We need a two-position electric valve actuator, complete with its eight-port gas valve in a purged housing on a 2 inch standoff. It's for plants that run gas chromatographs day and night and repair them with their own technicians. The valve sits in an oven at up to 150 °C and the drive stays outside at room temperature, with nothing electrical in the oven. It switches gas at up to 28 bar through 0.4 mm passages, one position to the other in 85 ms, and stays put if the power fails. I want 300,000 strokes from a seal, about a year's running, and a technician must be able to change it with hand tools while the eight process tubes stay connected.

The oven wall is up to 15 mm thick, with a 17.5 mm hole and two 8-32 screws 25.4 mm apart, either side of it. On a bench it hangs from two 8-32 screws, also 25.4 mm apart, and must then take a 50 N push at the valve end. Tubes are 1/16 inch with 10-32 nuts and 40 degree ferrule seats; purge gas comes at 1 bar. The drive must also fit our other valves: 5/16 inch square output, two 8-32 holes 25.4 mm apart on its face. Keep the whole thing inside 250 x 65 x 85 mm and under 1.3 kg. Supply is 24 V, 48 W. The controller is a separate box; tell that team what you need from it.

We'll make 500 a year. It's a premium product: a leak or a missed stroke costs the customer far more than a better part. We're a small precision machine shop, so we can pay for one or two small, simple tools but no casting dies, and one fitter builds these at a bench.

---

**What a stroke has to overcome**

Eight ports in a ring are 45° apart, so a stroke is 45° in 85 ms, or 530°/s. The gas seal sets most of the torque, so I size that first.

A flat rotor face with about 89 mm² of contact, pressed to 6.4 MPa against 2.8 MPa of gas, needs a 570 N spring. A cone of 10° a side wedges itself: 99 N along the axis gives 99 / sin 10° = 570 N on the wall. It also takes up wear by sinking, and the ports run straight in from the side. I choose the cone, 7 mm across at the ports.

The spring has 1.8 mm wire, an 8 mm mean coil and four turns, so about 45 N/mm. Compressed 2.2 mm, it gives 99 N. At a friction of 0.2 the cone takes 0.2 x 570 N x 3.5 mm = 0.40 N m. With shaft seal, plunger and acceleration I allow 0.55 N m.

**Motor and gears in a short box**

A 42 mm stepper holds 0.42 N m, too little to turn the cone directly. A 57 mm motor could, but at about 0.6 kg it takes the unit past 1.3 kg. So the small motor drives through 5:1 gears. At stall it gives 0.42 x 5 x 0.92 = 1.9 N m; half of that, 0.96 N m, is my running figure, 1.7 times the need. A stroke is 125 full steps.

One 18:90 stage in module 0.5 would put the motor 27 mm off the output and make the case over 71 mm tall. Two stages, 18:36 and 18:45, fold back so that the motor sits 2.25 mm off the output, in a case 49 x 56.5 mm. At stall the output teeth carry 1.9 / 0.01125 = 169 N. They are case-hardened 16MnCr5, as every stroke loads them hard.

The output shaft runs in two flanged 8 x 16 x 5 ball bearings, 8.9 mm between centres. The gear overhangs them, so the rear one sees 169 / cos 20° x 15.2 / 8.9 = 307 N at stall, roughly half its static rating.

**Finding both positions without a sensor**

Switches at the valve would put wires in the oven. Instead a hardened pin in the driver meets the two sides of a cutout in the valve body. The controller drives two motor phases at 1.7 A, senses the stall, cuts the power and learns both stops. Seal friction then holds the rotor, so there is no brake.

So every stroke ends at 1.9 N m. Torque passes from the square through a long shaft to two prongs astride the pin, about 265 N on each at mid-thickness. The prongs are 1.64 mm thick in hardened 420, and their slot has a half-round root. The stop itself sees about 290 N. The driver's 5.47 mm journal takes that in the valve body, and its slot lies square to the pin so the force can't tilt the rotor.

**Hot valve, cool drive**

The standoff is a 15.875 mm tube, 0.8 mm clear all round in the wall hole. It is 303 stainless with a 1.19 mm wall: over its 24 mm free length it passes 16 x 54.8e-6 x 110 / 0.024 = 4 W from a 150 °C oven to a 40 °C drive. Aluminium would pass about ten times that. The steel shaft inside can add about as much as the tube, so the drive's temperature is to be tested.

A slit ring on the drive grips the tube, so one screw frees the valve from the drive. To hold 1.9 N m at a friction of 0.15 the ring needs about 250 N of hoop tension. A second ring slides on the tube and bolts to the oven wall. Pushed back against the first, it leaves 17.1 mm for the wall.

For the bench, a bent 5052 bracket reaches over the drive. With 50 N at the valve end, 128.5 mm out, its 3.04 mm leg sees 6,400 / 58.8 = 109 MPa across the screw holes. At 2 mm it would see about 250 MPa and yield.

**Purging around the rotor**

Gas can creep out past both ends of the rotor, so a chamber covers each end and leaves the band with the process ports open. Purge gas enters the front chamber, crosses by an outside tube and leaves the rear one. Five fluoroelastomer O-rings seal the shaft and the two valve faces, with copper washers under the four housing screws.

The chambers are 6061. They weigh about 110 g; in stainless they would add some 215 g at the far end of the tube.

**Made by a machine shop**

At 500 a year most pieces are turned or milled from bar and plate, and the gears are hobbed. The two small tools go where cutting is worst. One is a die for the motor cover, a 70 mm box with 1.5 mm walls. The other is a mould for the seal, PEEK with 20% PTFE and no glass, moulded onto a knurled steel core. Cone and grooves are then cut on that core, so moulding shrinkage doesn't reach the sealing face.

Motor, bearings, bushes, pins, clips, O-rings and connectors are bought.

**Wiring, building, repairing**

Four leads run from the motor in a 100 mm loop to a latched plug inside the end cap, then to a keyed panel socket. The cap comes off without cutting a wire.

The fitter closes the gears behind the front plate, screws the motor on through plate and case, then adds cover, cap, ring and bracket. The valve is built separately. The front chamber's screws go in before the standoff, whose flange covers them. At the oven the wall ring is screwed on first, as the tube's flange would cover its screws. The tube then enters the wall from inside the oven, and the drive is clamped on outside.

To change a seal, first unplug the drive, let the oven cool, shut off the process and purge gas and bleed all eight tubes to a safe place. Then take off any vent line, the crossover tube and two screws, and draw off the rear chamber. The knurled preload unit unscrews by hand and the steel-cored rotor comes out with a magnet. The preload is preset and its shell bottoms on a shoulder, so it comes back to the same force.

**Check against the brief**

- Size: met, 223 x 56 x 74 mm with bracket, socket and crossover tube, within 250 x 65 x 85 mm.
- Mass: met by estimate, 1.1 kg against 1.3 kg.
- Oven wall: met at 15 mm, with socket heads too. They are 4.2 mm high, and only 2.1 mm is left between the wall and the tube's hub; a 22 mm hub would meet them and limit the wall to 12.9 mm. So the hub is 18 mm across and passes between the heads: at 6.9 mm across they leave 25.4 - 6.9 = 18.5 mm. The flange behind it stands 2.1 + 6.4 = 8.5 mm off the wall, clear of the heads.
- Bench screws, drive face, square and tube fittings: met, with 4.4 mm bracket holes and 8-32 face threads, each pair 25.4 mm apart, a 7.92 mm square for 5/16 inch (7.94 mm), and 10-32 ports with 40° seats.
- 50 N push: met by calculation, 109 MPa against a yield of at least about 160 MPa for 5052-H32.
- Stroke in 85 ms: to be tested; torque margin 1.7.
- 24 V, 48 W: to be tested with the controller.
- Needed from the controller team: 1.7 A a phase, 125 full steps in 85 ms, power cut at each stall, and the fuse. Black and green leads are phase A, red and blue phase B.
- Position held without power, nothing electrical in the oven: met. A power cut in mid-stroke leaves the rotor between its positions, so the controller must drive it to a stop when power returns.
- 28 bar at 150 °C: to be tested. Contact pressure is 6.4 MPa as fitted, but I estimate only 3.4 MPa after a long hot stand and cooling, against 2.8 MPa of gas. This is the thinnest margin.
- Purge at 1 bar: to be leak-tested.
- 300,000 strokes: to be tested. The grooves start to leave the ports after 0.034 mm of wear. At 5e-6 mm³/N m that is 0.034 / (5e-6 x 6.4 x 0.00275) = 390,000 strokes, cold, with grooves that start centred on the ports. Any machining offset towards the small end shortens that.
- Seal change with tubes connected: met.
- Two small tools: met, one die and one mould. 500 a year: not shown until machine and bench hours per unit are added up. Cost: not costed.

Weak spots still open: the stop's knock comes on top of the stall load; its peak must be calculated for pin and prongs, and it needs an endurance test. The 316 stop faces are softer than the pin and will bed in, so the controller must relearn them. Only 0.65 mm of aluminium separates the housing screw holes from the inner seal glands, and the valve's screw threads have only 0.3 to 0.7 mm of steel outside them over their first 3.5 mm. Both walls must be checked at the screws' tightening load before release; if either fails, the screws must be smaller.

design.py (build123d, millimetres) builds the pieces and their assembly, and ends with product, the parts list, where each made piece names the folder of its shop programs. Its other words: bodies: what moves as one, the first standing still; joins: how the copies of a body hold; joints: a tree, each at 0 in the pose drawn; flexible: thin and springy; stops: copies that meet at the end of a range; couples: gears, screws, belts and cables; springs: their two ends; cables: drawn only; order: each copy with the way it comes from, and how far; show: about six seconds of the product at work; stands: false if it is held, hung or bolted down; mounted: what a wall, door or bench holds; yearly: how many are made in a year; spec: the ratings, loads, sizes and flows of such a product; drives: what moves each axis; tools: tool points with their payload. Part 1 of 2:

FILE: design.py
"""Two-position microelectric valve actuator with a 2 inch standoff and an eight-port valve in a purge housing.

Every piece is drawn with z along the valve's axis, toward the free end, and y up.
A station is a distance from the drive's front face: positive toward the valve, negative into the drive.
"""
import math

from build123d import *


INCH = 25.4
AXIS_HEIGHT = 26
LEAD = 0.3  # lead-in chamfers and broken edges

# Threads: major diameter, pitch, tap drill, clearance drill
UNC_4_40 = (2.84, INCH / 40, 2.25, 3.0)
UNC_6_32 = (3.51, INCH / 32, 2.75, 3.7)
UNC_8_32 = (4.17, INCH / 32, 3.4, 4.4)
UNF_10_32 = (4.83, INCH / 32, 4.1, 5.1)
UN_7_16 = (11.11, INCH / 32, 10.3, 11.5)
UN_9_16 = (14.29, INCH / 32, 13.5, 14.5)
M2 = (2, 0.4, 1.6, 2.2)
M3 = (3, 0.5, 2.5, 3.4)
# Socket heads to ASME B18.3: diameter, height, key
HEAD_4 = (4.65, 2.84, 3 / 32 * INCH)
HEAD_6 = (5.74, 3.5, 7 / 64 * INCH)
HEAD_8 = (6.86, 4.17, 9 / 64 * INCH)

# Gear train, 5:1, greased, folded back so that the motor lies nearly in line with the output
MODULE = 0.5
BACKLASH = 0.04
PINION_TEETH, WHEEL_TEETH, GEAR_TEETH = 18, 36, 45
LAY_UP = MODULE * (PINION_TEETH + GEAR_TEETH) / 2  # layshaft above the output
LAY_TO_MOTOR = MODULE * (PINION_TEETH + WHEEL_TEETH) / 2
MOTOR_UP = LAY_UP - LAY_TO_MOTOR  # motor, case and cover above the output
PINION_W = 6
LAY_NOSE_D, LAY_NOSE_L, LAY_TEETH_W = 7, 0.5, 8
LAY_SEAT_D, LAY_SEAT_L = 7, 4.4
WHEEL_W = 4
GEAR_PRESS = 0.025  # interference of the layshaft wheel, both faces ground to IT6: its grip alone carries the stall, either way
PINION_PLAY = 0.05  # the motor pinion slides onto its D shaft and is bonded, so that no force goes through the motor's bearings
AXLE_D, AXLE_L, AXLE_PLAY = 3, 23.8, 0.03  # a needle roller: never over size, as the bushes need
BUSH_SEAT_D, BUSH_L = 4.51, 3  # wrapped bushes; the pressed wheel closes the seat by 0.01
GEAR_W, GEAR_HUB_L = 6, 0.8
GEAR_RECESS_D, GEAR_RECESS_L = 16, 1.7  # room for the circlip
GEAR_SLOT_L, GEAR_SLOT_DEEP = 14.5, 3.3  # takes the cross pin
PIN_D, PIN_L, PIN_PRESS, PIN_SLOT = 2.5, 12, 0.02, 2.55  # a hardened dowel, as the stalls bend it to and fro; pressed in oiled, with the shaft's end in a V-block

# Gear case
CASE_W, CASE_H, CASE_L, CASE_CORNER = 49, 56.5, 15, 1.5
CASE_RIM = 1.5
CASE_DEPTH = 30  # to the motor's face
POCKET_W, POCKET_CORNER, POCKET_DEPTH = 39, 5, 24
WHEEL_ROOM_D = 20.5
PINION_HOLE_D = 11
SPIGOT_PLAY = 0.25  # each side, in the extruded cover
NOTCH_W = 5.2  # lets the tie rods through
CORNER_X, CORNER_Y = 20.25, 24
CORNER_TAPPED, CORNER_DRILLED = 5.6, 6.6

# Front plate
PLATE_CORNER = 1.8
PLATE_T, PLATE_PLAY = 7, 0.05
PLATE_W, PLATE_H = CASE_W - 2 * CASE_RIM, CASE_H - 2 * CASE_RIM
BOSS_D, BOSS_L = 3 / 4 * INCH, 0.8  # pilot of the drive ring
HUB_D, HUB_DEPTH, LUG_D, LUG_BLEND = 20.5, 10.9, 8, 5
AXLE_HOLE_D, AXLE_HOLE_DEEP = 3.02, 6.5
CORNER_SINK_D = 4.4  # for ISO 7046 M2
MOUNT_PITCH = INCH
BRACKET_SCREW_UP = 24
MOTOR_SCREW_BORE, MOTOR_SCREW_SEAT, MOTOR_SCREW_L = 6, 3.8, 30  # the motor's screws go through plate and case; the lower two heads peep out beside the drive ring

# Flanged ball bearing F688
BEARING_BORE, BEARING_D, BEARING_W = 8, 16, 5
BEARING_FLANGE_D, BEARING_FLANGE_W = 18, 1.1
BEARING_INNER_D, BEARING_OUTER_BORE = 10.6, 10.8
BEARING_PRESS = 0.01
FRONT_BEARING_AT = BOSS_L + BEARING_FLANGE_W
REAR_BEARING_AT = -HUB_DEPTH - BEARING_FLANGE_W

# Output shaft, drawn from its collar
COLLAR_D, COLLAR_L = 10.4, 1.5
SQUARE_AF, SQUARE_D, SQUARE_L = 7.92, 10, 7.5
JOURNAL_D, JOURNAL_L = 7.995, FRONT_BEARING_AT - REAR_BEARING_AT  # a push fit: collar and circlip hold the bearings' inner rings
GEAR_SEAT_D = 7.97
GEAR_PIN_Z = -JOURNAL_L - 1.9
CLIP_T, CLIP_GROOVE_D, CLIP_GROOVE_W = 0.8, 7.6, 0.9  # circlip DIN 471, 8 x 0.8
CLIP_B, CLIP_LUG, CLIP_LUG_W, CLIP_GAP, CLIP_HOLE = 1.5, 3.2, 2.4, 1.8, 1.2
CLIP_PLAY = 0.1  # takes up the stack of plate, bearings and gear
OUTPUT_END_Z = -JOURNAL_L - GEAR_HUB_L - GEAR_W
CLIP_Z = OUTPUT_END_Z + GEAR_RECESS_L - CLIP_PLAY

# Stepper, NEMA 17 flange
MOTOR_S, MOTOR_L, MOTOR_BEVEL = 42.3, 40, 4.5
MOTOR_FRONT, MOTOR_REAR = 8, 9
MOTOR_PITCH, MOTOR_TAPPED = 31, 4.5
MOTOR_PILOT_D, MOTOR_PILOT_L = 22, 2
MOTOR_SHAFT_D, MOTOR_SHAFT_L = 5, 10.5  # ordered with its shaft cut short
MOTOR_FLAT_AT, MOTOR_FLAT_L = 2, PINION_W - LEAD  # the pinion stops on the end of the flat
PINION_PILOT_D = 2 * MOTOR_FLAT_AT
MOTOR_SEAT_D, MOTOR_SEAT_L = 22.05, 2.2
WIRE_D, WIRE_BEND, LEAD_OUT_Z, LEAD_NOTCH = 1.2, 4, -34.6, 2

# Motor cover and end cap
COVER_W, COVER_H, COVER_L = PLATE_W, PLATE_H, 70
COVER_WALL, COVER_BEVEL, COVER_EDGE = 1.5, 6.5, 0.6
TIE_X, TIE_Y, TIE_L, TIE_IN = 11, 23.2, 80, 5  # two rods, set in the case with threadlocker, hold cover and cap from the back
TIE_RODS = [(TIE_X, TIE_Y), (-TIE_X, -TIE_Y)]
CAP_T, CAP_LIP, CAP_POCKET_W, CAP_POCKET_H = 2, 1.5, 37, 37
MOTOR_FACE_Z = CASE_L + COVER_L - CASE_DEPTH  # from the cap

# Panel socket GX12
SOCKET_HOLE_D, SOCKET_D, SOCKET_BORE = 12.2, 12, 9.6
SOCKET_FRONT, SOCKET_BACK, SOCKET_CUP = 9.5, 6.5, 3.5
SOCKET_FLANGE_D, SOCKET_FLANGE_T, SOCKET_NUT_AF, SOCKET_NUT_T = 15, 2, 14, 2
SOCKET_PIN_D, SOCKET_PIN_CIRCLE, SOCKET_PIN_L = 1, 5.4, 17.5

# Keyed plug on the motor's leads and its receptacle on the end cap: Micro-Fit 3.0, 2 x 2 ways
PLUG_W, PLUG_H, PLUG_PITCH = 6.85, 7.4, 3
PLUG_L, RECEPTACLE_L = 7.9, 16.9
PLUG_NOSE, PLUG_NOSE_L, PLUG_KEY = 5.4, 6.1, 1
LATCH_W, LATCH_T, LATCH_L, LATCH_BARB = 3, 0.8, 5, 0.6
WIRE_WAY_D, WIRE_WAY_L = 1.6, 2
PLUG_X, PLUG_Y = 2, 14  # where the two meet, on the cap
LOOP_X, LOOP_Y = 17.5, -13  # the leads' service loop, round the socket

# Bracket: by itself it bears 65 N at the valve's free end; in an oven wall the wall ring carries the valve
BRACKET_T, BRACKET_W, BRACKET_BEND = 3.04, 47.6, 3.04
BRACKET_TOP, FOOT_L = 48, 63
BRACKET_NOTCH_D, FOOT_CORNER, LEG_CORNER = 36, 3, 1.5
FOOT_HOLE_D, FOOT_HOLE_AT = 4.4, 19
LEG_HOLE_D = 4.7

# Clamp rings
RING_D, RING_BORE, SLIT_W = 34.9, 15.9, 1
DRIVE_RING_T, WALL_RING_T, WALL_RING_AT = 15, 7, 22.6
RING_RECESS_D, RING_RECESS_L = 19.3, 2  # still clears the boss when the ring has closed on the tube
RING_SCREW_BORE, RING_SCREW_SEAT = 7.3, 6.35
PINCH_UP, PINCH_SEAT, PINCH_BORE, DRIVE_PINCH_Z = 12.3, 5.3, 6, 8.7
PINCH_EXIT_BORE, PINCH_EXIT_SEAT = 5.2, 9  # spot face where the wall ring's thread comes out

STANDOFF_AT, STANDOFF_L = FRONT_BEARING_AT, 2 * INCH
TUBE_D = 5 / 8 * INCH
TUBE_BORE = 13.5
FLANGE_D, FLANGE_L, FLANGE_EDGE = 34.9, 7.2, 0.5  # flush with the front chamber
FLANGE_HUB_D, FLANGE_HUB_L = 18, 6.4  # passes between the heads of the oven wall's screws
FLANGE_WEB_BORE, FLANGE_WEB_L = 12.8, 4  # passes the shaft's head and stops its E-clip
FLANGE_RECESS_D, FLANGE_RECESS_L = 16, 3.5
FLANGE_SCREW_R, FLANGE_SCREW_ANGLE, FLANGE_SCREW_DEEP = 13.8, 45, 3
SMALL_HEAD_BORE = 5

# Purge housing
CHAMBER_D = 34.9
FRONT_CHAMBER_AT, FRONT_CHAMBER_L = STANDOFF_AT + STANDOFF_L, 23.2
REAR_CHAMBER_L = 39.3
HOUSING_ROLL = 26  # how the housing is turned in the clamp
HOUSING_SCREW_R = 13
FRONT_PURGE_Z, REAR_PURGE_Z = 5.7, 33.3
# The O-rings are laid in the chambers first; valve and shaft then enter them on 20 degree ramps
CORD = 1.78  # O-rings to AS568
SHAFT_RING_ID, INNER_RING_ID, OUTER_RING_ID = 9.25, 18.77, 29.87  # 012, 018, 025
RAMP_SLOPE = 2 * math.tan(math.radians(20))
GLAND_EDGE = 0.15
MOUTH_D, MOUTH_L = 33, 2.2
FLOOR_D, FLOOR_DEEP = 30.3, 3.4  # takes the valve's ramp, and seats its face
GLAND_D, GLAND_L = 21.5, 2.4  # gland of the 018 ring
SHAFT_GLAND_D, SHAFT_GLAND_Z, SHAFT_GLAND_L = 12.4, -0.4, 2.5  # groove of the 012 ring
ROOM_D, WELL_D = 18.85, 10.5
FRONT_WELL_Z, SHAFT_LAND_D = 4, 9.7
FRONT_ROOM_Z = 10.7  # just behind the stop pin, so that the driver stays in the valve when the shaft is out
REAR_ROOM_Z, REAR_WELL_Z = 28, 35
CHAMBER_SPIGOT_D, CHAMBER_SPIGOT_L = FLANGE_RECESS_D - 0.05, 1.8
SCREW_GUIDE_D, SCREW_GUIDE_L, SCREW_WAY_D = 3.2, 6, 3.5  # the screws' holes: short and true beside the 018 gland, wider beyond
FRONT_SCREW_BORE, FRONT_SCREW_SEAT = 6.8, 4.4
FLANGE_TAPPED, FLANGE_DRILLED = 7.5, 9
REAR_SCREW_BORE = 7.1
REAR_SCREW_DEEP = 7.8
WASHER_D, WASHER_BORE, WASHER_T = 6.35, 3.05, 0.8  # seal the four screws that pass between the 018 and 025 rings
PURGE_BORE = 1

# Port for 1/16 inch tube: 10-32 thread, 40 degree ferrule seat, flat-bottomed pilot; depths from the outside
PORT_SINK_D, PORT_TAPPED, PORT_DRILLED = 5.4, 6.6, 7.8
SEAT_D, SEAT_END_D, SEAT_ANGLE = 3.3, 2.1, 20
SEAT_SLOPE = 2 * math.tan(math.radians(SEAT_ANGLE))
SEAT_END = PORT_DRILLED + (SEAT_D - SEAT_END_D) / SEAT_SLOPE
PILOT_D, PILOT_DEEP = 1.65, 11.35

# Jumper, nuts and ferrules
JUMPER_D, JUMPER_WALL, JUMPER_OUT, JUMPER_BEND = INCH / 16, 0.4, 34.4, 9
NUT_AF, NUT_HEX_L, NUT_L, NUT_IN = INCH / 4, 3.6, 12.6, 5.4
NUT_RELIEF_D, NUT_RELIEF_W = 3.8, 1.3
NUT_BORE = 1.7  # the inlet's nut and ferrule wait for the user's purge line
FERRULE_D, FERRULE_TIP_D, FERRULE_BORE = 3.5, 2.2, 1.6
FERRULE_L = PORT_DRILLED + (SEAT_D - FERRULE_TIP_D) / SEAT_SLOPE - NUT_IN

# Valve body, drawn from its drive-side face
PORTS, STROKE = 8, 45
VALVE_AT = FRONT_CHAMBER_AT + FRONT_CHAMBER_L - FLOOR_DEEP
VALVE_D, VALVE_L = 1.25 * INCH, 20.1
VALVE_ROLL = HOUSING_ROLL - STROKE / 2
VALVE_STEP_D, VALVE_STEP_L, VALVE_FACE_D = 30.2, 3.5, 29.4  # carries the 025 ring, whose middle lies below the band's shoulder
STEP_RAMP = (VALVE_STEP_D - VALVE_FACE_D) / RAMP_SLOPE
VALVE_HUB_D, HUB_LAND_L, HUB_NOSE_D = 18.8, 3.7, 17.6  # hub and boss carry the 018 rings; the cutout lies in the nose, which passes clear
VALVE_HUB_L, VALVE_BOSS_L = 8.6, 5.3
VALVE_TAPPED = 7.5
PORT_Z, PORT_BORE = 9.5, 0.4
CONE_D, CONE_ANGLE = 7, 10  # at the ports; at each stroke the rotor finds its height anew on its spring, warm or cold
CONE_SLOPE = 2 * math.tan(math.radians(CONE_ANGLE))
DRIVER_BORE, ROTOR_BORE = 5.5, 8.2  # the driver's bearing takes the side force of the stops
HUB_BORE, HUB_FLOOR_Z = 10.2, -3.1
STOP_PIN_D, STOP_PIN_L = 3.18, INCH / 2  # a 1/8 inch dowel to ASME B18.8.2 is 0.005 over size
STOP_PIN_Z, STOP_PIN_OUT, CUTOUT_DEEP = -6.9, 8.1, 3.6
PRELOAD_FLOOR_Z, PRELOAD_RELIEF_D, PRELOAD_RELIEF_W = 16.9, 14.6, 1.3
REAR_CHAMBER_AT = VALVE_AT + VALVE_L - FLOOR_DEEP

# Rotor and driver, in the valve's coordinates
# The seal is moulded into a knurled recess of the core, which shuts it in at both ends; cone and grooves are cut afterwards, on the core
SEAL_CONE_L, SEAL_LAND, SEAL_BORE = 4, 1.8, 4.7  # the land is flush with the core's body and touches nothing
RECESS_CORNER = 0.5
SEAL_Z0 = PORT_Z - SEAL_CONE_L / 2
SEAL_Z1 = SEAL_Z0 + SEAL_CONE_L + SEAL_LAND
GROOVE_W, GROOVE_DEEP = INCH / 32, 0.35  # diameter of the cutting ball; a groove covers its ports wholly with the rotor 0.2 off its place, and leaves lands of 2
GROOVE_R = (CONE_D + GROOVE_W) / 2 - GROOVE_DEEP  # middle of the ball that cuts a groove
CORE_D, CORE_END_Z = 7.7, 17.8
CORE_RIM_D, CORE_RIM_L, CORE_NECK_L = 5.9, 0.4, 0.7  # the rim at the seal's small end stands 0.2 clear of the valve's cone
TAB_W, TAB_T, TAB_Z0, TAB_Z1 = 5.2, 1.6, 2.4, 6.2
DRIVER_D, DRIVER_NOSE_Z, DRIVER_END_Z = DRIVER_BORE - 0.03, 5.6, STOP_PIN_Z - 4  # the tail is as slim as the journal, which leaves thick prongs on the shaft round it
DRIVER_COLLAR_D, DRIVER_COLLAR_L, DRIVER_SHOULDER_Z = 6.6, 1, HUB_FLOOR_Z - 0.15
DRIVER_SLOT_W, DRIVER_SLOT_Z = 1.65, 1.8  # square to the stop pin: the stop's side force runs along the tab and can't cock the rotor
PIN_HOLE_D, PIN_MOUTH_D = STOP_PIN_D - 0.01, 4.2  # a light press, as both are hard; the hub's bore and the chamber's shut the pin in

# Standoff shaft, drawn from its socket end
SHAFT_AT = FRONT_BEARING_AT + COLLAR_L + 0.3
SHAFT_PAST_PIN = 2.3
SHAFT_D, SHAFT_L = 9.52, VALVE_AT + STOP_PIN_Z + SHAFT_PAST_PIN - SHAFT_AT
SHAFT_HEAD_D, SHAFT_HEAD_L = 12.6, 15
SHAFT_NOSE_D, SHAFT_RAMP_Z = 8.8, FRONT_CHAMBER_AT + 3.2 - SHAFT_AT  # the slotted nose passes through the 012 ring without touching it
SQUARE_SOCKET_AF, SQUARE_SOCKET_CORNER, SQUARE_SOCKET_L = 8, 1, 8  # with play for the hardening
SQUARE_PILOT_D, SQUARE_PILOT_L = 8.1, 10
SHAFT_BORE, SHAFT_BORE_L, SHAFT_SLOT_W, SHAFT_SLOT_L = DRIVER_D + 0.05, 6.7, 3.25, 4.3
E_CLIP_D, E_CLIP_T, E_CLIP_GAP, E_GROOVE_D, E_GROOVE_W = 14, 0.9, 5.84, 7, 0.95  # DIN 6799, size 7: keeps the shaft in when the valve is off the drive
E_CLIP_Z = FRONT_CHAMBER_AT - FLANGE_RECESS_L + 0.5 - SHAFT_AT

# Preload unit, drawn from the shoulder that bottoms on the valve's boss
PRELOAD_AT = VALVE_AT + VALVE_L + VALVE_BOSS_L
SHELL_D, SHELL_L, SHELL_NOSE_L = 16.5, 18.5, 7  # its knurl passes clear through the 018 ring
SHELL_RELIEF_D, SHELL_RELIEF_W = 13.2, 1.3
SHELL_LIP_BORE, SHELL_LIP_L, SHELL_TAPPED = 5.6, 1.2, 9
ADJUSTER_L, ADJUSTER_KEY, ADJUSTER_PILOT = 6.7, 4, 4.1
PLUNGER_Z = CORE_END_Z - VALVE_L - VALVE_BOSS_L
PLUNGER_NOSE_D, PLUNGER_NOSE_L, PLUNGER_TIP_D = 5.2, 3, 2.5  # follows the rotor for 1.2 before it meets the lip
PLUNGER_D, PLUNGER_T, PLUNGER_PILOT_D, PLUNGER_PILOT_L = 10.1, 1.5, 5.1, 3
SPRING_Z = PLUNGER_Z + PLUNGER_NOSE_L + PLUNGER_T
SPRING_D, SPRING_WIRE, SPRING_COILS, SPRING_FREE = 9.8, 1.8, 4, 17.1  # 100 N as fitted: 6.4 MPa on the cone, and 3.4 standing after it has cooled, against 2.8 of gas
SPRING_L = SHELL_L - ADJUSTER_L - SPRING_Z

UP = (Align.CENTER, Align.CENTER, Align.MIN)
DOWN = (Align.CENTER, Align.CENTER, Align.MAX)


# Sketches that several pieces share

def chamfered(profile):
    """The corners (radius, z) of a turned profile given as (diameter, z) or (diameter, z, chamfer)."""
    points = [Vector(p[0] / 2, p[1]) for p in profile]
    corners = []
    for k, (given, point) in enumerate(zip(profile, points)):
        if len(given) == 2:
            corners.append(point)
        else:
            corners += [point + (near - point).normalized() * given[2] for near in (points[k - 1], points[(k + 1) % len(points)])]
    return [(p.X, p.Y) for p in corners]


def half_section(outside, inside=None):
    """Half of a turned piece's section. Both profiles run toward +z."""
    inside = inside or [(0, outside[0][1]), (0, outside[-1][1])]
    with BuildSketch(Plane.XZ) as section:
        Polygon(*chamfered(outside + inside[::-1]), align=None)
    return section.sketch


def tip_d(teeth):
    return MODULE * (teeth + 2)


def gear_outline(teeth):
    """Involute teeth of 20 degrees; the first points along +x."""
    pitch = MODULE * teeth / 2
    base, root, tip = pitch * math.cos(math.radians(20)), pitch - 1.25 * MODULE, pitch + MODULE

    def involute(r):
        angle = math.acos(min(base / r, 1))
        return math.tan(angle) - angle

    def flank(r, middle, side):
        angle = middle + side * ((math.pi * MODULE / 2 - BACKLASH) / (2 * pitch) + involute(pitch) - involute(r))
        return (r * math.cos(angle), r * math.sin(angle))

    start, step = max(base, root), 2 * math.pi / teeth
    radii = [start + (tip - start) * k / 4 for k in range(5)]
    with BuildSketch() as outline:
        with BuildLine():
            for middle in (k * step for k in range(teeth)):
                for side in (-1, 1):
                    Spline([flank(r, middle, side) for r in radii])
                    if start > root:
                        Line(flank(root, middle, side), flank(start, middle, side))
                RadiusArc(flank(tip, middle, -1), flank(tip, middle, 1), -tip)
                RadiusArc(flank(root, middle, 1), flank(root, middle + step, -1), -root)
        make_face()
    return outline.sketch


def cover_outline(inset=0):
    """The cover's bevelled outline, or a parallel to it."""
    with BuildSketch() as outline:
        Rectangle(COVER_W - 2 * inset, COVER_H - 2 * inset)
        chamfer(outline.vertices(), COVER_BEVEL - inset * (2 - math.sqrt(2)))
        fillet(outline.vertices(), COVER_EDGE)
    return outline.sketch


def spigot_outline():
    """What enters the cover at each end, notched for the tie rods."""
    with BuildSketch() as outline:
        add(cover_outline(COVER_WALL + SPIGOT_PLAY))
        with Locations(*[(x, y + math.copysign(NOTCH_W / 2, y)) for x, y in TIE_RODS]):
            SlotCenterToCenter(NOTCH_W, NOTCH_W, rotation=90, mode=Mode.SUBTRACT)
    return outline.sketch


def port_cutter(bore, deep):
    """A tube port as a solid: its mouth at z = 0, its passage of that bore down to z = -deep."""
    thread, _, core, _ = UNF_10_32
    steps = [(bore, -deep), (bore, -PILOT_DEEP), (PILOT_D, -PILOT_DEEP), (PILOT_D, -SEAT_END), (SEAT_END_D, -SEAT_END), (SEAT_D, -PORT_DRILLED),
             (core, -PORT_DRILLED), (core, -PORT_TAPPED), (thread, -PORT_TAPPED), (thread, (thread - PORT_SINK_D) / 2), (PORT_SINK_D, 0)]
    with BuildPart() as port:
        revolve(half_section(steps), axis=Axis.Z)
    return port.part


def radial(diameter, z, count):
    """Places evenly round a cylinder, the first on +x, each with its z pointing outward."""
    return [Rot(0, 0, 360 * k / count) * Location((diameter / 2, 0, z), (0, 90, 0)) for k in range(count)]


def pair(radius, angle):
    """Two opposite points."""
    x, y = radius * math.cos(math.radians(angle)), radius * math.sin(math.radians(angle))
    return [(x, y), (-x, -y)]


CORNER_SCREWS = [(i * CORNER_X, j * CORNER_Y) for j in (-1, 1) for i in (-1, 1)]
MOTOR_SCREWS = [(i * MOTOR_PITCH / 2, j * MOTOR_PITCH / 2) for j in (-1, 1) for i in (-1, 1)]
MOTOR_SCREW_HEADS = [(x, y + MOTOR_UP) for x, y in MOTOR_SCREWS]
MOUNT_SCREWS = pair(MOUNT_PITCH / 2, 0)
BRACKET_SCREWS = [(x, BRACKET_SCREW_UP) for x, _ in MOUNT_SCREWS]
HOUSING_SCREWS = pair(HOUSING_SCREW_R, 90)
VALVE_SCREWS = pair(HOUSING_SCREW_R, 90 + HOUSING_ROLL - VALVE_ROLL)
FLANGE_SCREWS = pair(FLANGE_SCREW_R, FLANGE_SCREW_ANGLE)


# Drive

def gear_pocket_outline():
    with BuildSketch() as outline:
        RectangleRounded(POCKET_W, POCKET_W, POCKET_CORNER)
        with Locations((0, LAY_TO_MOTOR)):
            Circle(WHEEL_ROOM_D / 2)
    return outline.sketch


def make_gear_case():
    """Origin: the front face, on the motor's axis."""
    with BuildPart() as case:
        with BuildSketch():
            RectangleRounded(CASE_W, CASE_H, CASE_CORNER)
        extrude(amount=-CASE_L)
        extrude(Pos(0, 0, -CASE_L) * spigot_outline(), amount=CASE_DEPTH - CASE_L, dir=(0, 0, -1))
        with BuildSketch():  # recess that locates the front plate
            RectangleRounded(PLATE_W, PLATE_H, PLATE_CORNER)
        extrude(amount=-PLATE_T, mode=Mode.SUBTRACT)
        chamfer(case.faces().sort_by(Axis.Z)[-1].edges(), LEAD)
        chamfer(case.faces().sort_by(Axis.Z)[0].edges(), LEAD)
        extrude(gear_pocket_outline(), amount=POCKET_DEPTH, dir=(0, 0, -1), mode=Mode.SUBTRACT)
        Hole(PINION_HOLE_D / 2)
        with Locations((0, 0, -CASE_DEPTH)):
            Hole(MOTOR_SEAT_D / 2, MOTOR_SEAT_L)
        with Locations((0, LAY_TO_MOTOR)):
            Hole((AXLE_D - PIN_PRESS) / 2)
        with Locations(*MOTOR_SCREWS):
            Hole(M3[3] / 2)
        with Locations(*TIE_RODS):
            Hole(M3[0] / 2)
        with Locations(*[(x, y, -PLATE_T) for x, y in CORNER_SCREWS]):
            Hole(M2[2] / 2, CORNER_DRILLED)
            Hole(M2[0] / 2, CORNER_TAPPED)
    return case.part


def plate_hub_outline():
    """The bearing hub, with a lug for the layshaft's axle."""
    with BuildSketch() as outline:
        Circle(HUB_D / 2)
        with Locations((0, LAY_UP / 2)):
            SlotCenterToCenter(LAY_UP, LUG_D, rotation=90)
        fillet([v for v in outline.vertices() if 1 < v.Y < HUB_D / 2 and abs(v.X) > 1], LUG_BLEND)
    return outline.sketch


def plate_outline():
    with BuildSketch() as outline:
        with Locations((0, MOTOR_UP)):
            RectangleRounded(PLATE_W - 2 * PLATE_PLAY, PLATE_H - 2 * PLATE_PLAY, PLATE_CORNER)
    return outline.sketch


def make_front_plate():
    """Origin: the front face, on the output's axis."""
    with BuildPart() as plate:
        extrude(plate_outline(), amount=PLATE_T, dir=(0, 0, -1))
        chamfer(plate.faces().sort_by(Axis.Z)[0].edges(), LEAD)
        extrude(plate_hub_outline(), amount=HUB_DEPTH, dir=(0, 0, -1))
        Cylinder(BOSS_D / 2, BOSS_L, align=UP)
        Hole((BEARING_D - BEARING_PRESS) / 2)
        chamfer(plate.faces().sort_by(Axis.Z)[-1].edges(), LEAD)
        chamfer(plate.faces().sort_by(Axis.Z)[0].inner_wires()[0].edges(), LEAD)
        with Locations((0, LAY_UP, -HUB_DEPTH)):
            Hole(AXLE_HOLE_D / 2, AXLE_HOLE_DEEP)
        with Locations(*MOUNT_SCREWS, *BRACKET_SCREWS):
            Hole(UNC_8_32[0] / 2)
        with Locations(*[(x, y + MOTOR_UP) for x, y in CORNER_SCREWS]):
            CounterSinkHole(M2[3] / 2, CORNER_SINK_D / 2, counter_sink_angle=90)
        with Locations(*MOTOR_SCREW_HEADS):
            CounterBoreHole(M3[3] / 2, MOTOR_SCREW_BORE / 2, MOTOR_SCREW_SEAT)
    return plate.part


def cover_section():
    """The extrusion: a tube of even wall."""
    with BuildSketch() as section:
        add(cover_outline())
        add(cover_outline(COVER_WALL), mode=Mode.SUBTRACT)
    return section.sketch


def make_motor_cover():
    with BuildPart() as cover:
        extrude(cover_section(), amount=COVER_L, dir=(0, 0, -1))
    return cover.part


def make_end_cap():
    """Origin: the face that lies on the cover's end."""
    with BuildPart() as cap:
        extrude(cover_outline(), amount=CAP_T, dir=(0, 0, -1))
        extrude(spigot_outline(), amount=CAP_LIP, dir=(0, 0, 1))
        chamfer(cap.faces().sort_by(Axis.Z)[-1].edges(), LEAD)
        chamfer(cap.faces().sort_by(Axis.Z)[0].edges(), LEAD)
        with BuildSketch():
            RectangleRounded(CAP_POCKET_W, CAP_POCKET_H, POCKET_CORNER)
        extrude(amount=CAP_LIP, mode=Mode.SUBTRACT)
        Hole(SOCKET_HOLE_D / 2)
        with Locations(*TIE_RODS):
            Hole(M3[3] / 2)
    return cap.part


def pinion_bore_outline():
    """Fits the motor's D shaft."""
    with BuildSketch() as outline:
        Circle((MOTOR_SHAFT_D + PINION_PLAY) / 2)
        with Locations((0, MOTOR_FLAT_AT + PINION_PLAY / 2)):
            Rectangle(MOTOR_SHAFT_D, MOTOR_SHAFT_D, align=(Align.CENTER, Align.MIN), mode=Mode.SUBTRACT)
    return outline.sketch


def make_motor_pinion():
    with BuildPart() as pinion:
        extrude(gear_outline(PINION_TEETH), amount=PINION_W, dir=(0, 0, 1))
        with Locations(Rot(180, 0, 0), Pos(0, 0, PINION_W)):
            CounterSinkHole(PINION_PILOT_D / 2, MOTOR_SHAFT_D / 2 + LEAD, PINION_W / 2, 90)
        extrude(pinion_bore_outline(), amount=PINION_W, dir=(0, 0, 1), mode=Mode.SUBTRACT)
    return pinion.part


def make_layshaft_wheel():
    with BuildPart() as wheel:
        extrude(gear_outline(WHEEL_TEETH), amount=WHEEL_W, dir=(0, 0, 1))
        Hole(LAY_SEAT_D / 2)
        chamfer([e for e in wheel.edges().filter_by(GeomType.CIRCLE) if abs(e.radius - LAY_SEAT_D / 2) < 0.01], LEAD)
    return wheel.part


def layshaft_pinion_profile(d=tip_d(PINION_TEETH)):
    seat, bore, end = LAY_SEAT_D + GEAR_PRESS, BUSH_SEAT_D, LAY_TEETH_W + LAY_NOSE_L
    return ([(seat, -LAY_SEAT_L, LEAD), (seat, 0), (d, 0), (d, LAY_TEETH_W), (LAY_NOSE_D, LAY_TEETH_W), (LAY_NOSE_D, end)],
            [(bore, -LAY_SEAT_L, LEAD), (bore, end, LEAD)])


def make_layshaft_pinion():
    """Origin: the shoulder that the wheel is pressed against."""
    with BuildPart() as pinion:
        extrude(gear_outline(PINION_TEETH), amount=LAY_TEETH_W, dir=(0, 0, 1))
        Hole(LAY_NOSE_D / 2)
        revolve(half_section(*layshaft_pinion_profile(d=LAY_SEAT_D + 0.5)), axis=Axis.Z)
    return pinion.part


def output_gear_profile(d=tip_d(GEAR_TEETH)):
    end = GEAR_W + GEAR_HUB_L
    return ([(d, 0), (d, GEAR_W), (COLLAR_D, GEAR_W, 0.5), (COLLAR_D, end)],
            [(GEAR_RECESS_D, 0), (GEAR_RECESS_D, GEAR_RECESS_L, 0.6), (BEARING_BORE, GEAR_RECESS_L), (BEARING_BORE, end, LEAD)])


def make_output_gear():
    with BuildPart() as gear:
        extrude(gear_outline(GEAR_TEETH), amount=GEAR_W, dir=(0, 0, 1))
        Hole(GEAR_RECESS_D / 2 + 0.5)
        revolve(half_section(*output_gear_profile(d=GEAR_RECESS_D + 2)), axis=Axis.Z)
        with BuildSketch(Plane.XY.offset(GEAR_W + GEAR_HUB_L)):
            SlotOverall(GEAR_SLOT_L, PIN_SLOT)
        extrude(amount=-GEAR_SLOT_DEEP, mode=Mode.SUBTRACT)
    return gear.part


def output_shaft_profile():
    return [(GEAR_SEAT_D, OUTPUT_END_Z, 0.2), (GEAR_SEAT_D, -JOURNAL_L - LEAD), (JOURNAL_D, -JOURNAL_L), (JOURNAL_D, 0),
            (COLLAR_D, 0), (COLLAR_D, COLLAR_L), (SQUARE_D, COLLAR_L), (SQUARE_D, COLLAR_L + SQUARE_L, 1.3)]


def make_output_shaft():
    with BuildPart() as shaft:
        revolve(half_section(output_shaft_profile()), axis=Axis.Z)
        with BuildSketch(Plane.XY.offset(COLLAR_L)):
            Circle(COLLAR_D)
            Rectangle(SQUARE_AF, SQUARE_AF, mode=Mode.SUBTRACT)
        extrude(amount=SQUARE_L, mode=Mode.SUBTRACT)
        with BuildSketch(Plane.XY.offset(CLIP_Z)):
            Circle(COLLAR_D)
            Circle(CLIP_GROOVE_D / 2, mode=Mode.SUBTRACT)
        extrude(amount=-CLIP_GROOVE_W, mode=Mode.SUBTRACT)
        with Locations(Location((0, 0, GEAR_PIN_Z), (0, 90, 0))):
            Hole((PIN_D - PIN_PRESS) / 2)
    return shaft.part


# Bracket and clamp rings

def make_bracket():
    """Origin: the face that lies on the front plate, on the output's axis."""
    t, end = BRACKET_T, BRACKET_T - FOOT_L
    with BuildPart() as bracket:
        with BuildSketch(Plane.YZ) as side:
            Polygon((0, 0), (BRACKET_TOP - t, 0), (BRACKET_TOP - t, end), (BRACKET_TOP, end), (BRACKET_TOP, t), (0, t), align=None)
            fillet(side.vertices().sort_by_distance((BRACKET_TOP - t, 0))[0], BRACKET_BEND)
            fillet(side.vertices().sort_by_distance((BRACKET_TOP, t))[0], BRACKET_BEND + t)
        extrude(amount=BRACKET_W / 2, both=True)
        Hole(BRACKET_NOTCH_D / 2)
        fillet(bracket.edges().filter_by(Axis.Z).group_by(Axis.Y)[0], LEG_CORNER)
        fillet(bracket.edges().filter_by(Axis.Y).group_by(Axis.Z)[0], FOOT_CORNER)
        with Locations(*BRACKET_SCREWS):
            Hole(LEG_HOLE_D / 2)
        with Locations(*[Location((0, BRACKET_TOP, t - FOOT_HOLE_AT - k * MOUNT_PITCH), (-90, 0, 0)) for k in (0, 1)]):
            Hole(FOOT_HOLE_D / 2, 2 * t)
    return bracket.part


def pinch_cutter(z):
    """The slit of a clamp ring, and the hole for the 6-32 screw that draws it shut."""
    with BuildPart() as cutter:
        Box(SLIT_W, RING_D, 2 * RING_D, align=(Align.CENTER, Align.MIN, Align.CENTER))
        with Locations(Location((0, PINCH_UP, z), (0, 90, 0))):
            Cylinder(UNC_6_32[0] / 2, RING_D / 2, align=DOWN)
            Cylinder(UNC_6_32[3] / 2, RING_D / 2, align=UP)
            with Locations((0, 0, PINCH_SEAT)):
                Cylinder(PINCH_BORE / 2, RING_D / 2, align=UP)
    return cutter.part


def drive_ring_profile():
    return ([(RING_D, 0, LEAD), (RING_D, DRIVE_RING_T, LEAD)],
            [(RING_RECESS_D, 0, LEAD), (RING_RECESS_D, RING_RECESS_L), (RING_BORE, RING_RECESS_L), (RING_BORE, DRIVE_RING_T, LEAD)])


def make_drive_ring():
    with BuildPart() as ring:
        revolve(half_section(*drive_ring_profile()), axis=Axis.Z)
        with Locations(*[(x, y, DRIVE_RING_T) for x, y in MOUNT_SCREWS]):
            CounterBoreHole(UNC_8_32[3] / 2, RING_SCREW_BORE / 2, DRIVE_RING_T - RING_SCREW_SEAT)
        add(pinch_cutter(DRIVE_PINCH_Z), mode=Mode.SUBTRACT)
    return ring.part


def wall_ring_profile():
    return [(RING_D, 0, LEAD), (RING_D, WALL_RING_T, LEAD)], [(RING_BORE, 0, LEAD), (RING_BORE, WALL_RING_T, LEAD)]


def make_wall_ring():
    with BuildPart() as ring:
        revolve(half_section(*wall_ring_profile()), axis=Axis.Z)
        with Locations(*[(x, y, WALL_RING_T) for x, y in MOUNT_SCREWS]):  # 8-32, for the oven wall
            CounterSinkHole(UNC_8_32[0] / 2, UNC_8_32[0] / 2 + LEAD, counter_sink_angle=90)
        add(pinch_cutter(WALL_RING_T / 2), mode=Mode.SUBTRACT)
        with Locations(Location((-PINCH_EXIT_SEAT, PINCH_UP, WALL_RING_T / 2), (0, 90, 0))):
            Cylinder(PINCH_EXIT_BORE / 2, RING_D / 2, align=DOWN, mode=Mode.SUBTRACT)
    return ring.part


# Standoff

def standoff_profile():
    back, floor = STANDOFF_L - FLANGE_L, STANDOFF_L - FLANGE_RECESS_L
    hub = back - FLANGE_HUB_L
    return ([(TUBE_D, 0, 0.5), (TUBE_D, hub), (FLANGE_HUB_D, hub, FLANGE_EDGE), (FLANGE_HUB_D, back), (FLANGE_D, back), (FLANGE_D, STANDOFF_L, LEAD)],
            [(TUBE_BORE, 0, LEAD), (TUBE_BORE, floor - FLANGE_WEB_L), (FLANGE_WEB_BORE, floor - FLANGE_WEB_L), (FLANGE_WEB_BORE, floor),
             (FLANGE_RECESS_D, floor), (FLANGE_RECESS_D, STANDOFF_L, LEAD)])


def make_standoff():
    with BuildPart() as standoff:
        revolve(half_section(*standoff_profile()), axis=Axis.Z)
        rims = [e for e in standoff.edges().filter_by(GeomType.CIRCLE) if abs(e.radius - FLANGE_D / 2) < 0.01]
        fillet(min(rims, key=lambda e: e.center().Z), FLANGE_EDGE)
        with Locations(*[Location((x, y, STANDOFF_L - FLANGE_L), (180, 0, 0)) for x, y in FLANGE_SCREWS]):
            CounterBoreHole(UNC_4_40[3] / 2, SMALL_HEAD_BORE / 2, FLANGE_SCREW_DEEP)
    return standoff.part


def standoff_shaft_profile():
    return [(SHAFT_HEAD_D, 0, LEAD), (SHAFT_HEAD_D, SHAFT_HEAD_L, LEAD), (SHAFT_D, SHAFT_HEAD_L), (SHAFT_D, SHAFT_RAMP_Z),
            (SHAFT_NOSE_D, SHAFT_RAMP_Z + (SHAFT_D - SHAFT_NOSE_D) / RAMP_SLOPE), (SHAFT_NOSE_D, SHAFT_L, LEAD)]


def make_standoff_shaft():
    with BuildPart() as shaft:
        revolve(half_section(standoff_shaft_profile()), axis=Axis.Z)
        with Locations(Rot(180, 0, 0)):
            CounterSinkHole(SQUARE_PILOT_D / 2, SQUARE_PILOT_D / 2 + LEAD, SQUARE_PILOT_L, 90)
        with BuildSketch():
            RectangleRounded(SQUARE_SOCKET_AF, SQUARE_SOCKET_AF, SQUARE_SOCKET_CORNER)
        extrude(amount=SQUARE_SOCKET_L, mode=Mode.SUBTRACT)
        with BuildSketch(Plane.XY.offset(E_CLIP_Z)):
            Circle(SHAFT_D)
            Circle(E_GROOVE_D / 2, mode=Mode.SUBTRACT)
        extrude(amount=E_GROOVE_W, mode=Mode.SUBTRACT)
        with Locations((0, 0, SHAFT_L)):
            CounterSinkHole(SHAFT_BORE / 2, SHAFT_BORE / 2 + LEAD, SHAFT_BORE_L, 90)
        with BuildSketch(Plane.YZ):  # slot for the stop pin, with a lead-in
            with Locations((0, SHAFT_L)):
                SlotOverall(2 * SHAFT_SLOT_L, SHAFT_SLOT_W, rotation=90)
                RegularPolygon(SHAFT_SLOT_W / 2 + LEAD, 4)
        extrude(amount=SHAFT_D, both=True, mode=Mode.SUBTRACT)
    return shaft.part


# Purge housing

def mouth_profile():
    """The end of a chamber that takes the valve, from its lip inward: glands of the 025 and 018 rings, and the pilot."""
    return [(MOUTH_D, 0, GLAND_EDGE), (MOUTH_D, MOUTH_L), (FLOOR_D, MOUTH_L), (FLOOR_D, FLOOR_DEEP),
            (GLAND_D, FLOOR_DEEP, GLAND_EDGE), (GLAND_D, FLOOR_DEEP + GLAND_L), (ROOM_D, FLOOR_DEEP + GLAND_L, LEAD)]


def front_chamber_profile():
    nose, groove_end = -CHAMBER_SPIGOT_L, SHAFT_GLAND_Z + SHAFT_GLAND_L
    return ([(CHAMBER_SPIGOT_D, nose, LEAD), (CHAMBER_SPIGOT_D, 0), (CHAMBER_D, 0, LEAD), (CHAMBER_D, FRONT_CHAMBER_L, 0.2)],
            [(SHAFT_LAND_D, nose, LEAD), (SHAFT_LAND_D, SHAFT_GLAND_Z), (SHAFT_GLAND_D, SHAFT_GLAND_Z), (SHAFT_GLAND_D, groove_end), (SHAFT_LAND_D, groove_end),
             (SHAFT_LAND_D, FRONT_WELL_Z), (WELL_D, FRONT_WELL_Z), (WELL_D, FRONT_ROOM_Z), (ROOM_D, FRONT_ROOM_Z),
             *[(d, FRONT_CHAMBER_L - z, *edge) for d, z, *edge in reversed(mouth_profile())]])


def make_front_chamber():
    with BuildPart() as chamber:
        revolve(half_section(*front_chamber_profile()), axis=Axis.Z)
        with Locations(*HOUSING_SCREWS):
            Hole(SCREW_GUIDE_D / 2)
        with Locations(*[Location((x, y, 0), (180, 0, 0)) for x, y in HOUSING_SCREWS]):
            CounterBoreHole(SCREW_WAY_D / 2, FRONT_SCREW_BORE / 2, FRONT_SCREW_SEAT, FRONT_CHAMBER_L - FLOOR_DEEP - SCREW_GUIDE_L)
        with Locations(*FLANGE_SCREWS):
            Hole(UNC_4_40[2] / 2, FLANGE_DRILLED)
            Hole(UNC_4_40[0] / 2, FLANGE_TAPPED)
        with Locations(*radial(CHAMBER_D, FRONT_PURGE_Z, 2)):  # jumper and inlet
            add(port_cutter(PURGE_BORE, CHAMBER_D / 2), mode=Mode.SUBTRACT)
    return chamber.part


def rear_chamber_profile():
    return ([(CHAMBER_D, 0, 0.2), (CHAMBER_D, REAR_CHAMBER_L, LEAD)],
            [*mouth_profile(), (ROOM_D, REAR_ROOM_Z), (WELL_D, REAR_ROOM_Z), (WELL_D, REAR_WELL_Z), (0, REAR_WELL_Z), (0, REAR_CHAMBER_L)])


def make_rear_chamber():
    with BuildPart() as chamber:
        revolve(half_section(*rear_chamber_profile()), axis=Axis.Z)
        with Locations(*HOUSING_SCREWS):
            Hole(SCREW_GUIDE_D / 2)
        with Locations(*[(x, y, REAR_CHAMBER_L) for x, y in HOUSING_SCREWS]):
            CounterBoreHole(SCREW_WAY_D / 2, REAR_SCREW_BORE / 2, REAR_SCREW_DEEP, REAR_CHAMBER_L - FLOOR_DEEP - SCREW_GUIDE_L)
        with Locations(*radial(CHAMBER_D, REAR_PURGE_Z, 2)):  # jumper, and opposite it the vent
            add(port_cutter(PURGE_BORE, CHAMBER_D / 2), mode=Mode.SUBTRACT)
    return chamber.part


JUMPER_SPAN = REAR_CHAMBER_AT + REAR_PURGE_Z - FRONT_CHAMBER_AT - FRONT_PURGE_Z
JUMPER_IN = CHAMBER_D / 2 - PILOT_DEEP


def make_jumper():
    """Origin: the housing's axis, level with the front port."""
    with BuildPart() as jumper:
        with BuildLine(Plane.XZ) as path:
            FilletPolyline((JUMPER_IN, 0), (JUMPER_OUT, 0), (JUMPER_OUT, JUMPER_SPAN), (JUMPER_IN, JUMPER_SPAN), radius=JUMPER_BEND)
        with BuildSketch(Plane.YZ.offset(JUMPER_IN)):
            Circle(JUMPER_D / 2)
            Circle(JUMPER_D / 2 - JUMPER_WALL, mode=Mode.SUBTRACT)
        sweep(path=path.wire())
    return jumper.part


def purge_nut_profile():
    thread, corners, under = UNF_10_32[0], NUT_AF / math.cos(math.radians(30)), NUT_L - NUT_HEX_L
    return ([(thread, 0, 0.5), (thread, under), (NUT_AF, under), (corners, under + LEAD), (corners, NUT_L - LEAD), (NUT_AF, NUT_L)],
            [(NUT_BORE, 0), (NUT_BORE, NUT_L, 0.2)])

def make_purge_nut():
    """Origin: the tip, which bears on the ferrule."""
    with BuildPart() as nut:
        revolve(half_section(*purge_nut_profile()), axis=Axis.Z)
        with BuildSketch():
            RegularPolygon(NUT_AF / 2, 6, major_radius=False)
        extrude(amount=NUT_L, mode=Mode.INTERSECT)
        with BuildSketch(Plane.XY.offset(NUT_L - NUT_HEX_L)):  # thread relief
            Circle(NUT_AF)
            Circle(NUT_RELIEF_D / 2, mode=Mode.SUBTRACT)
        extrude(amount=-NUT_RELIEF_W, mode=Mode.SUBTRACT)
    return nut.part


def ferrule_profile():
    return ([(FERRULE_D, 0), (FERRULE_D, FERRULE_L - (FERRULE_D - FERRULE_TIP_D) / SEAT_SLOPE), (FERRULE_TIP_D, FERRULE_L)],
            [(FERRULE_BORE, 0), (FERRULE_BORE, FERRULE_L)])


def make_ferrule():
    with BuildPart() as ferrule:
        revolve(half_section(*ferrule_profile()), axis=Axis.Z)
    return ferrule.part


# Valve

def cone_d(z):
    return CONE_D + (z - PORT_Z) * CONE_SLOPE


def cone_z(d):
    return PORT_Z + (d - CONE_D) / CONE_SLOPE


def valve_body_profile():
    end, thread = VALVE_L + VALVE_BOSS_L, UN_9_16[0]
    shoulder = [(HUB_NOSE_D, -VALVE_BOSS_L), (VALVE_HUB_D, -HUB_LAND_L), (VALVE_HUB_D, 0), (VALVE_FACE_D, 0), (VALVE_STEP_D, STEP_RAMP), (VALVE_STEP_D, VALVE_STEP_L), (VALVE_D, VALVE_STEP_L)]
    return ([(HUB_NOSE_D, -VALVE_HUB_L, LEAD), *shoulder, *[(d, VALVE_L - z) for d, z in reversed(shoulder)]],
            [(HUB_BORE, -VALVE_HUB_L, LEAD), (HUB_BORE, HUB_FLOOR_Z), (DRIVER_BORE, HUB_FLOOR_Z, 0.2), (DRIVER_BORE, cone_z(DRIVER_BORE)), (ROTOR_BORE, cone_z(ROTOR_BORE)),
             (ROTOR_BORE, PRELOAD_FLOOR_Z, LEAD), (PRELOAD_RELIEF_D, PRELOAD_FLOOR_Z), (PRELOAD_RELIEF_D, PRELOAD_FLOOR_Z + PRELOAD_RELIEF_W),
             (thread, PRELOAD_FLOOR_Z + PRELOAD_RELIEF_W), (thread, end)])


def cutout_outline():
    """What the stop pin sweeps in one stroke: its two sides are the stops."""
    with BuildSketch() as outline:
        Polygon((0, 0), pair(VALVE_D / 2, -STROKE / 2)[0], pair(VALVE_D / 2, STROKE / 2)[0], align=None)
        offset(amount=STOP_PIN_D / 2)
    return outline.sketch


def make_valve_body():
    with BuildPart() as body:
        revolve(half_section(*valve_body_profile()), axis=Axis.Z)
        extrude(Pos(0, 0, -VALVE_HUB_L) * cutout_outline(), amount=CUTOUT_DEEP, dir=(0, 0, 1), mode=Mode.SUBTRACT)
        with Locations(*radial(VALVE_D, PORT_Z, PORTS)):
            add(port_cutter(PORT_BORE, VALVE_D / 2 - 2), mode=Mode.SUBTRACT)
        with Locations(*VALVE_SCREWS):
            Hole(UNC_4_40[2] / 2)
        with Locations(*[(x, y, z) for x, y in VALVE_SCREWS for z in (0, VALVE_L)]):
            Hole(UNC_4_40[0] / 2, VALVE_TAPPED)
    return body.part


def driver_profile():
    back = DRIVER_SHOULDER_Z - DRIVER_COLLAR_L
    return [(DRIVER_D, DRIVER_END_Z, 0.4), (DRIVER_D, back), (DRIVER_COLLAR_D, back), (DRIVER_COLLAR_D, DRIVER_SHOULDER_Z), (DRIVER_D, DRIVER_SHOULDER_Z), (DRIVER_D, DRIVER_NOSE_Z, LEAD)]


def make_driver():
    with BuildPart() as driver:
        revolve(half_section(driver_profile()), axis=Axis.Z)
        with BuildSketch(Plane.XZ):  # slot for the tab, with a lead-in
            half = DRIVER_SLOT_W / 2
            Polygon((0, DRIVER_SLOT_Z), (half, DRIVER_SLOT_Z), (half, DRIVER_NOSE_Z - LEAD), (half + LEAD, DRIVER_NOSE_Z), (0, DRIVER_NOSE_Z), align=None)
            mirror(about=Plane.YZ)
        extrude(amount=DRIVER_D, both=True, mode=Mode.SUBTRACT)
        with Locations(Location((DRIVER_D / 2, 0, STOP_PIN_Z), (0, 90, 0))):
            CounterSinkHole(PIN_HOLE_D / 2, PIN_MOUTH_D / 2, counter_sink_angle=90)
    return driver.part


def rotor_core_profile():
    rim = SEAL_Z0 - CORE_RIM_L
    return [(TAB_W, TAB_Z0, LEAD), (TAB_W, rim - CORE_NECK_L), (CORE_RIM_D, rim), (CORE_RIM_D, SEAL_Z1), (CORE_D, SEAL_Z1), (CORE_D, CORE_END_Z, LEAD)]


def recess_section():
    """Half of the room that the core leaves for the seal."""
    with BuildSketch(Plane.XZ) as section:
        with Locations((SEAL_BORE / 2, SEAL_Z0)):
            RectangleRounded(CORE_D, SEAL_Z1 - SEAL_Z0, RECESS_CORNER, align=Align.MIN)
    return section.sketch


def make_rotor_core():
    """The floor of the seal's recess has a straight knurl."""
    with BuildPart() as core:
        revolve(half_section(rotor_core_profile()), axis=Axis.Z)
        revolve(recess_section(), axis=Axis.Z, mode=Mode.SUBTRACT)
        with BuildSketch(Plane.XZ):  # both sides of the tab, with a lead-in
            half = TAB_T / 2
            Polygon((half - LEAD, TAB_Z0), (TAB_W, TAB_Z0), (TAB_W, TAB_Z1), (half, TAB_Z1), (half, TAB_Z0 + LEAD), align=None)
            mirror(about=Plane.YZ)
        extrude(amount=TAB_W, both=True, mode=Mode.SUBTRACT)
    return core.part


def rotor_seal_profile():
    return [(cone_d(SEAL_Z0), SEAL_Z0), (CORE_D, cone_z(CORE_D)), (CORE_D, SEAL_Z1)]


def make_rotor_seal():
    """Four grooves, each from one port to the next; the tab points at the middle of two of them."""
    with BuildPart() as groove:
        with BuildSketch(Plane.XZ):
            with Locations((GROOVE_R, PORT_Z)):
                Circle(GROOVE_W / 2)
        revolve(axis=Axis.Z, revolution_arc=STROKE)
    with BuildPart() as seal:
        revolve(half_section(rotor_seal_profile()), axis=Axis.Z)
        revolve(recess_section(), axis=Axis.Z, mode=Mode.INTERSECT)
        with Locations(*[Rot(0, 0, (2 * k - 0.5) * STROKE) for k in range(PORTS // 2)]):
            add(groove.part, mode=Mode.SUBTRACT)
        with Locations((0, 0, PORT_Z)):
            with PolarLocations(GROOVE_R, PORTS, start_angle=STROKE / 2):
                Sphere(GROOVE_W / 2 + 0.005, mode=Mode.SUBTRACT)
    return seal.part


def preload_shell_profile():
    thread, core = UN_9_16[0], UN_7_16[2]
    return ([(thread, -SHELL_NOSE_L, 0.6), (thread, -SHELL_RELIEF_W), (SHELL_RELIEF_D, -SHELL_RELIEF_W), (SHELL_RELIEF_D, 0), (SHELL_D, 0, LEAD), (SHELL_D, SHELL_L, 0.6)],
            [(SHELL_LIP_BORE, -SHELL_NOSE_L), (SHELL_LIP_BORE, SHELL_LIP_L - SHELL_NOSE_L), (core, SHELL_LIP_L - SHELL_NOSE_L), (core, SHELL_L - SHELL_TAPPED),
             (UN_7_16[0], SHELL_L - SHELL_TAPPED), (UN_7_16[0], SHELL_L)])


def make_preload_shell():
    """Knurled for the fingers."""
    with BuildPart() as shell:
        revolve(half_section(*preload_shell_profile()), axis=Axis.Z)
    return shell.part


def adjusting_screw_profile():
    return [(UN_7_16[0], 0, 0.55), (UN_7_16[0], ADJUSTER_L, 0.55)], [(ADJUSTER_PILOT, 0), (ADJUSTER_PILOT, ADJUSTER_L, LEAD)]


def make_adjusting_screw():
    with BuildPart() as screw:
        revolve(half_section(*adjusting_screw_profile()), axis=Axis.Z)
        with BuildSketch():
            RegularPolygon(ADJUSTER_KEY / 2, 6, major_radius=False)
        extrude(amount=ADJUSTER_L, mode=Mode.SUBTRACT)
    return screw.part


def plunger_profile():
    top = PLUNGER_NOSE_L + PLUNGER_T
    return [(PLUNGER_TIP_D, 0), (PLUNGER_NOSE_D, 0.5), (PLUNGER_NOSE_D, PLUNGER_NOSE_L, 0.5), (PLUNGER_D, PLUNGER_NOSE_L, LEAD), (PLUNGER_D, top),
            (PLUNGER_PILOT_D, top, 0.5), (PLUNGER_PILOT_D, top + PLUNGER_PILOT_L, 0.5)]


def make_plunger():
    with BuildPart() as plunger:
        revolve(half_section(plunger_profile()), axis=Axis.Z)
    return plunger.part


def make_preload_spring():
    """Its ends are closed and ground square, so that it presses the rotor along its axis."""
    with BuildPart() as spring:
        with BuildSketch():
            Circle(SPRING_D / 2)
            Circle(SPRING_D / 2 - SPRING_WIRE, mode=Mode.SUBTRACT)
        extrude(amount=SPRING_L)
    return spring.part


# Bought parts

def motor_block(top, tall):
    with BuildPart() as block:
        with Locations((0, 0, top)):
            Box(MOTOR_S, MOTOR_S, tall, align=DOWN)
        chamfer(block.edges().filter_by(Axis.Z), MOTOR_BEVEL)
    return block.part


def make_motor_caps():
    with BuildPart() as caps:
        add(motor_block(0, MOTOR_FRONT))
        Cylinder(MOTOR_PILOT_D / 2, MOTOR_PILOT_L, align=UP)
        Hole(MOTOR_SHAFT_D / 2 + 0.1, MOTOR_FRONT - 1)
        with Locations(*MOTOR_SCREWS):
            Hole(M3[0] / 2, MOTOR_TAPPED)
        add(motor_block(MOTOR_REAR - MOTOR_L, MOTOR_REAR))
        with Locations((0, -MOTOR_S / 2, LEAD_OUT_Z)):  # where the leads come out
            Box(4 * WIRE_D + 1.5, 2 * LEAD_NOTCH, WIRE_D + 1.5, mode=Mode.SUBTRACT)
    return caps.part


def make_motor_stator():
    return motor_block(-MOTOR_FRONT, MOTOR_L - MOTOR_FRONT - MOTOR_REAR)


def make_motor_shaft():
    with BuildPart() as shaft:
        revolve(half_section([(MOTOR_SHAFT_D, 1.2 - MOTOR_FRONT), (MOTOR_SHAFT_D, MOTOR_SHAFT_L, LEAD)]), axis=Axis.Z)
        with Locations((0, MOTOR_FLAT_AT, MOTOR_SHAFT_L)):
            Box(MOTOR_SHAFT_D, MOTOR_SHAFT_D, MOTOR_FLAT_L, align=(Align.CENTER, Align.MIN, Align.MAX), mode=Mode.SUBTRACT)
    return shaft.part


def make_socket_shell():
    with BuildPart() as shell:
        revolve(half_section([(SOCKET_D, -SOCKET_BACK), (SOCKET_D, -SOCKET_FLANGE_T), (SOCKET_FLANGE_D, -SOCKET_FLANGE_T), (SOCKET_FLANGE_D, 0), (SOCKET_D, 0), (SOCKET_D, SOCKET_FRONT, 0.4)],
                             [(SOCKET_BORE, -SOCKET_BACK), (SOCKET_BORE, SOCKET_FRONT)]), axis=Axis.Z)
        with Locations((0, SOCKET_BORE / 2, 0)):  # slot for the plug's key
            Box(2.2, 1.2, SOCKET_FRONT, align=UP, mode=Mode.SUBTRACT)
    return shell.part


def make_socket_insert():
    with BuildPart() as insert:
        with Locations((0, 0, -SOCKET_BACK)):
            Cylinder(SOCKET_BORE / 2, SOCKET_BACK + 1, align=UP)
        with PolarLocations(SOCKET_PIN_CIRCLE / 2, 4, start_angle=45):
            Hole(SOCKET_PIN_D / 2)
    return insert.part


def make_socket_pins():
    with BuildPart() as pins:
        with BuildSketch(Plane.XY.offset(-SOCKET_BACK - SOCKET_CUP)):
            with PolarLocations(SOCKET_PIN_CIRCLE / 2, 4, start_angle=45):
                Circle(SOCKET_PIN_D / 2)
        extrude(amount=SOCKET_PIN_L)
    return pins.part


def make_socket_nut():
    with BuildPart() as nut:
        with BuildSketch(Plane.XY.offset(CAP_T)):
            RegularPolygon(SOCKET_NUT_AF / 2, 6, major_radius=False)
            Circle(SOCKET_D / 2 + 0.04, mode=Mode.SUBTRACT)
        extrude(amount=SOCKET_NUT_T)
    return nut.part


def plug_nose(play=0):
    """Across the plug's nose; one cut corner is its key."""
    with BuildSketch(Plane.YZ) as nose:
        with Locations((0, PLUG_H / 2)):
            Rectangle(PLUG_NOSE + play, PLUG_NOSE + play)
        chamfer(nose.vertices().sort_by_distance((PLUG_W, 0))[0], PLUG_KEY)
    return nose.sketch


def wire_ways(x):
    """Where the four leads enter a housing's end."""
    return [(x, j * PLUG_PITCH / 2, (PLUG_H + k * PLUG_PITCH) / 2) for j in (-1, 1) for k in (1, -1)]


def make_lead_receptacle():
    """Origin: its mouth, on the side that is bonded to the cap."""
    with BuildPart() as receptacle:
        Box(RECEPTACLE_L, PLUG_W, PLUG_H, align=(Align.MAX, Align.CENTER, Align.MIN))
        extrude(plug_nose(0.1), amount=PLUG_NOSE_L + 0.2, dir=(-1, 0, 0), mode=Mode.SUBTRACT)
        with BuildSketch(Plane.XZ):  # catch for the latch
            Polygon((-LATCH_L / 2, PLUG_H), (-LEAD, PLUG_H), (-LATCH_L / 2, PLUG_H + LATCH_BARB), align=None)
        extrude(amount=LATCH_W / 2, both=True)
        with Locations(*[Location(way, (0, 90, 0)) for way in wire_ways(-RECEPTACLE_L)]):
            Hole(WIRE_WAY_D / 2, WIRE_WAY_L)
    return receptacle.part
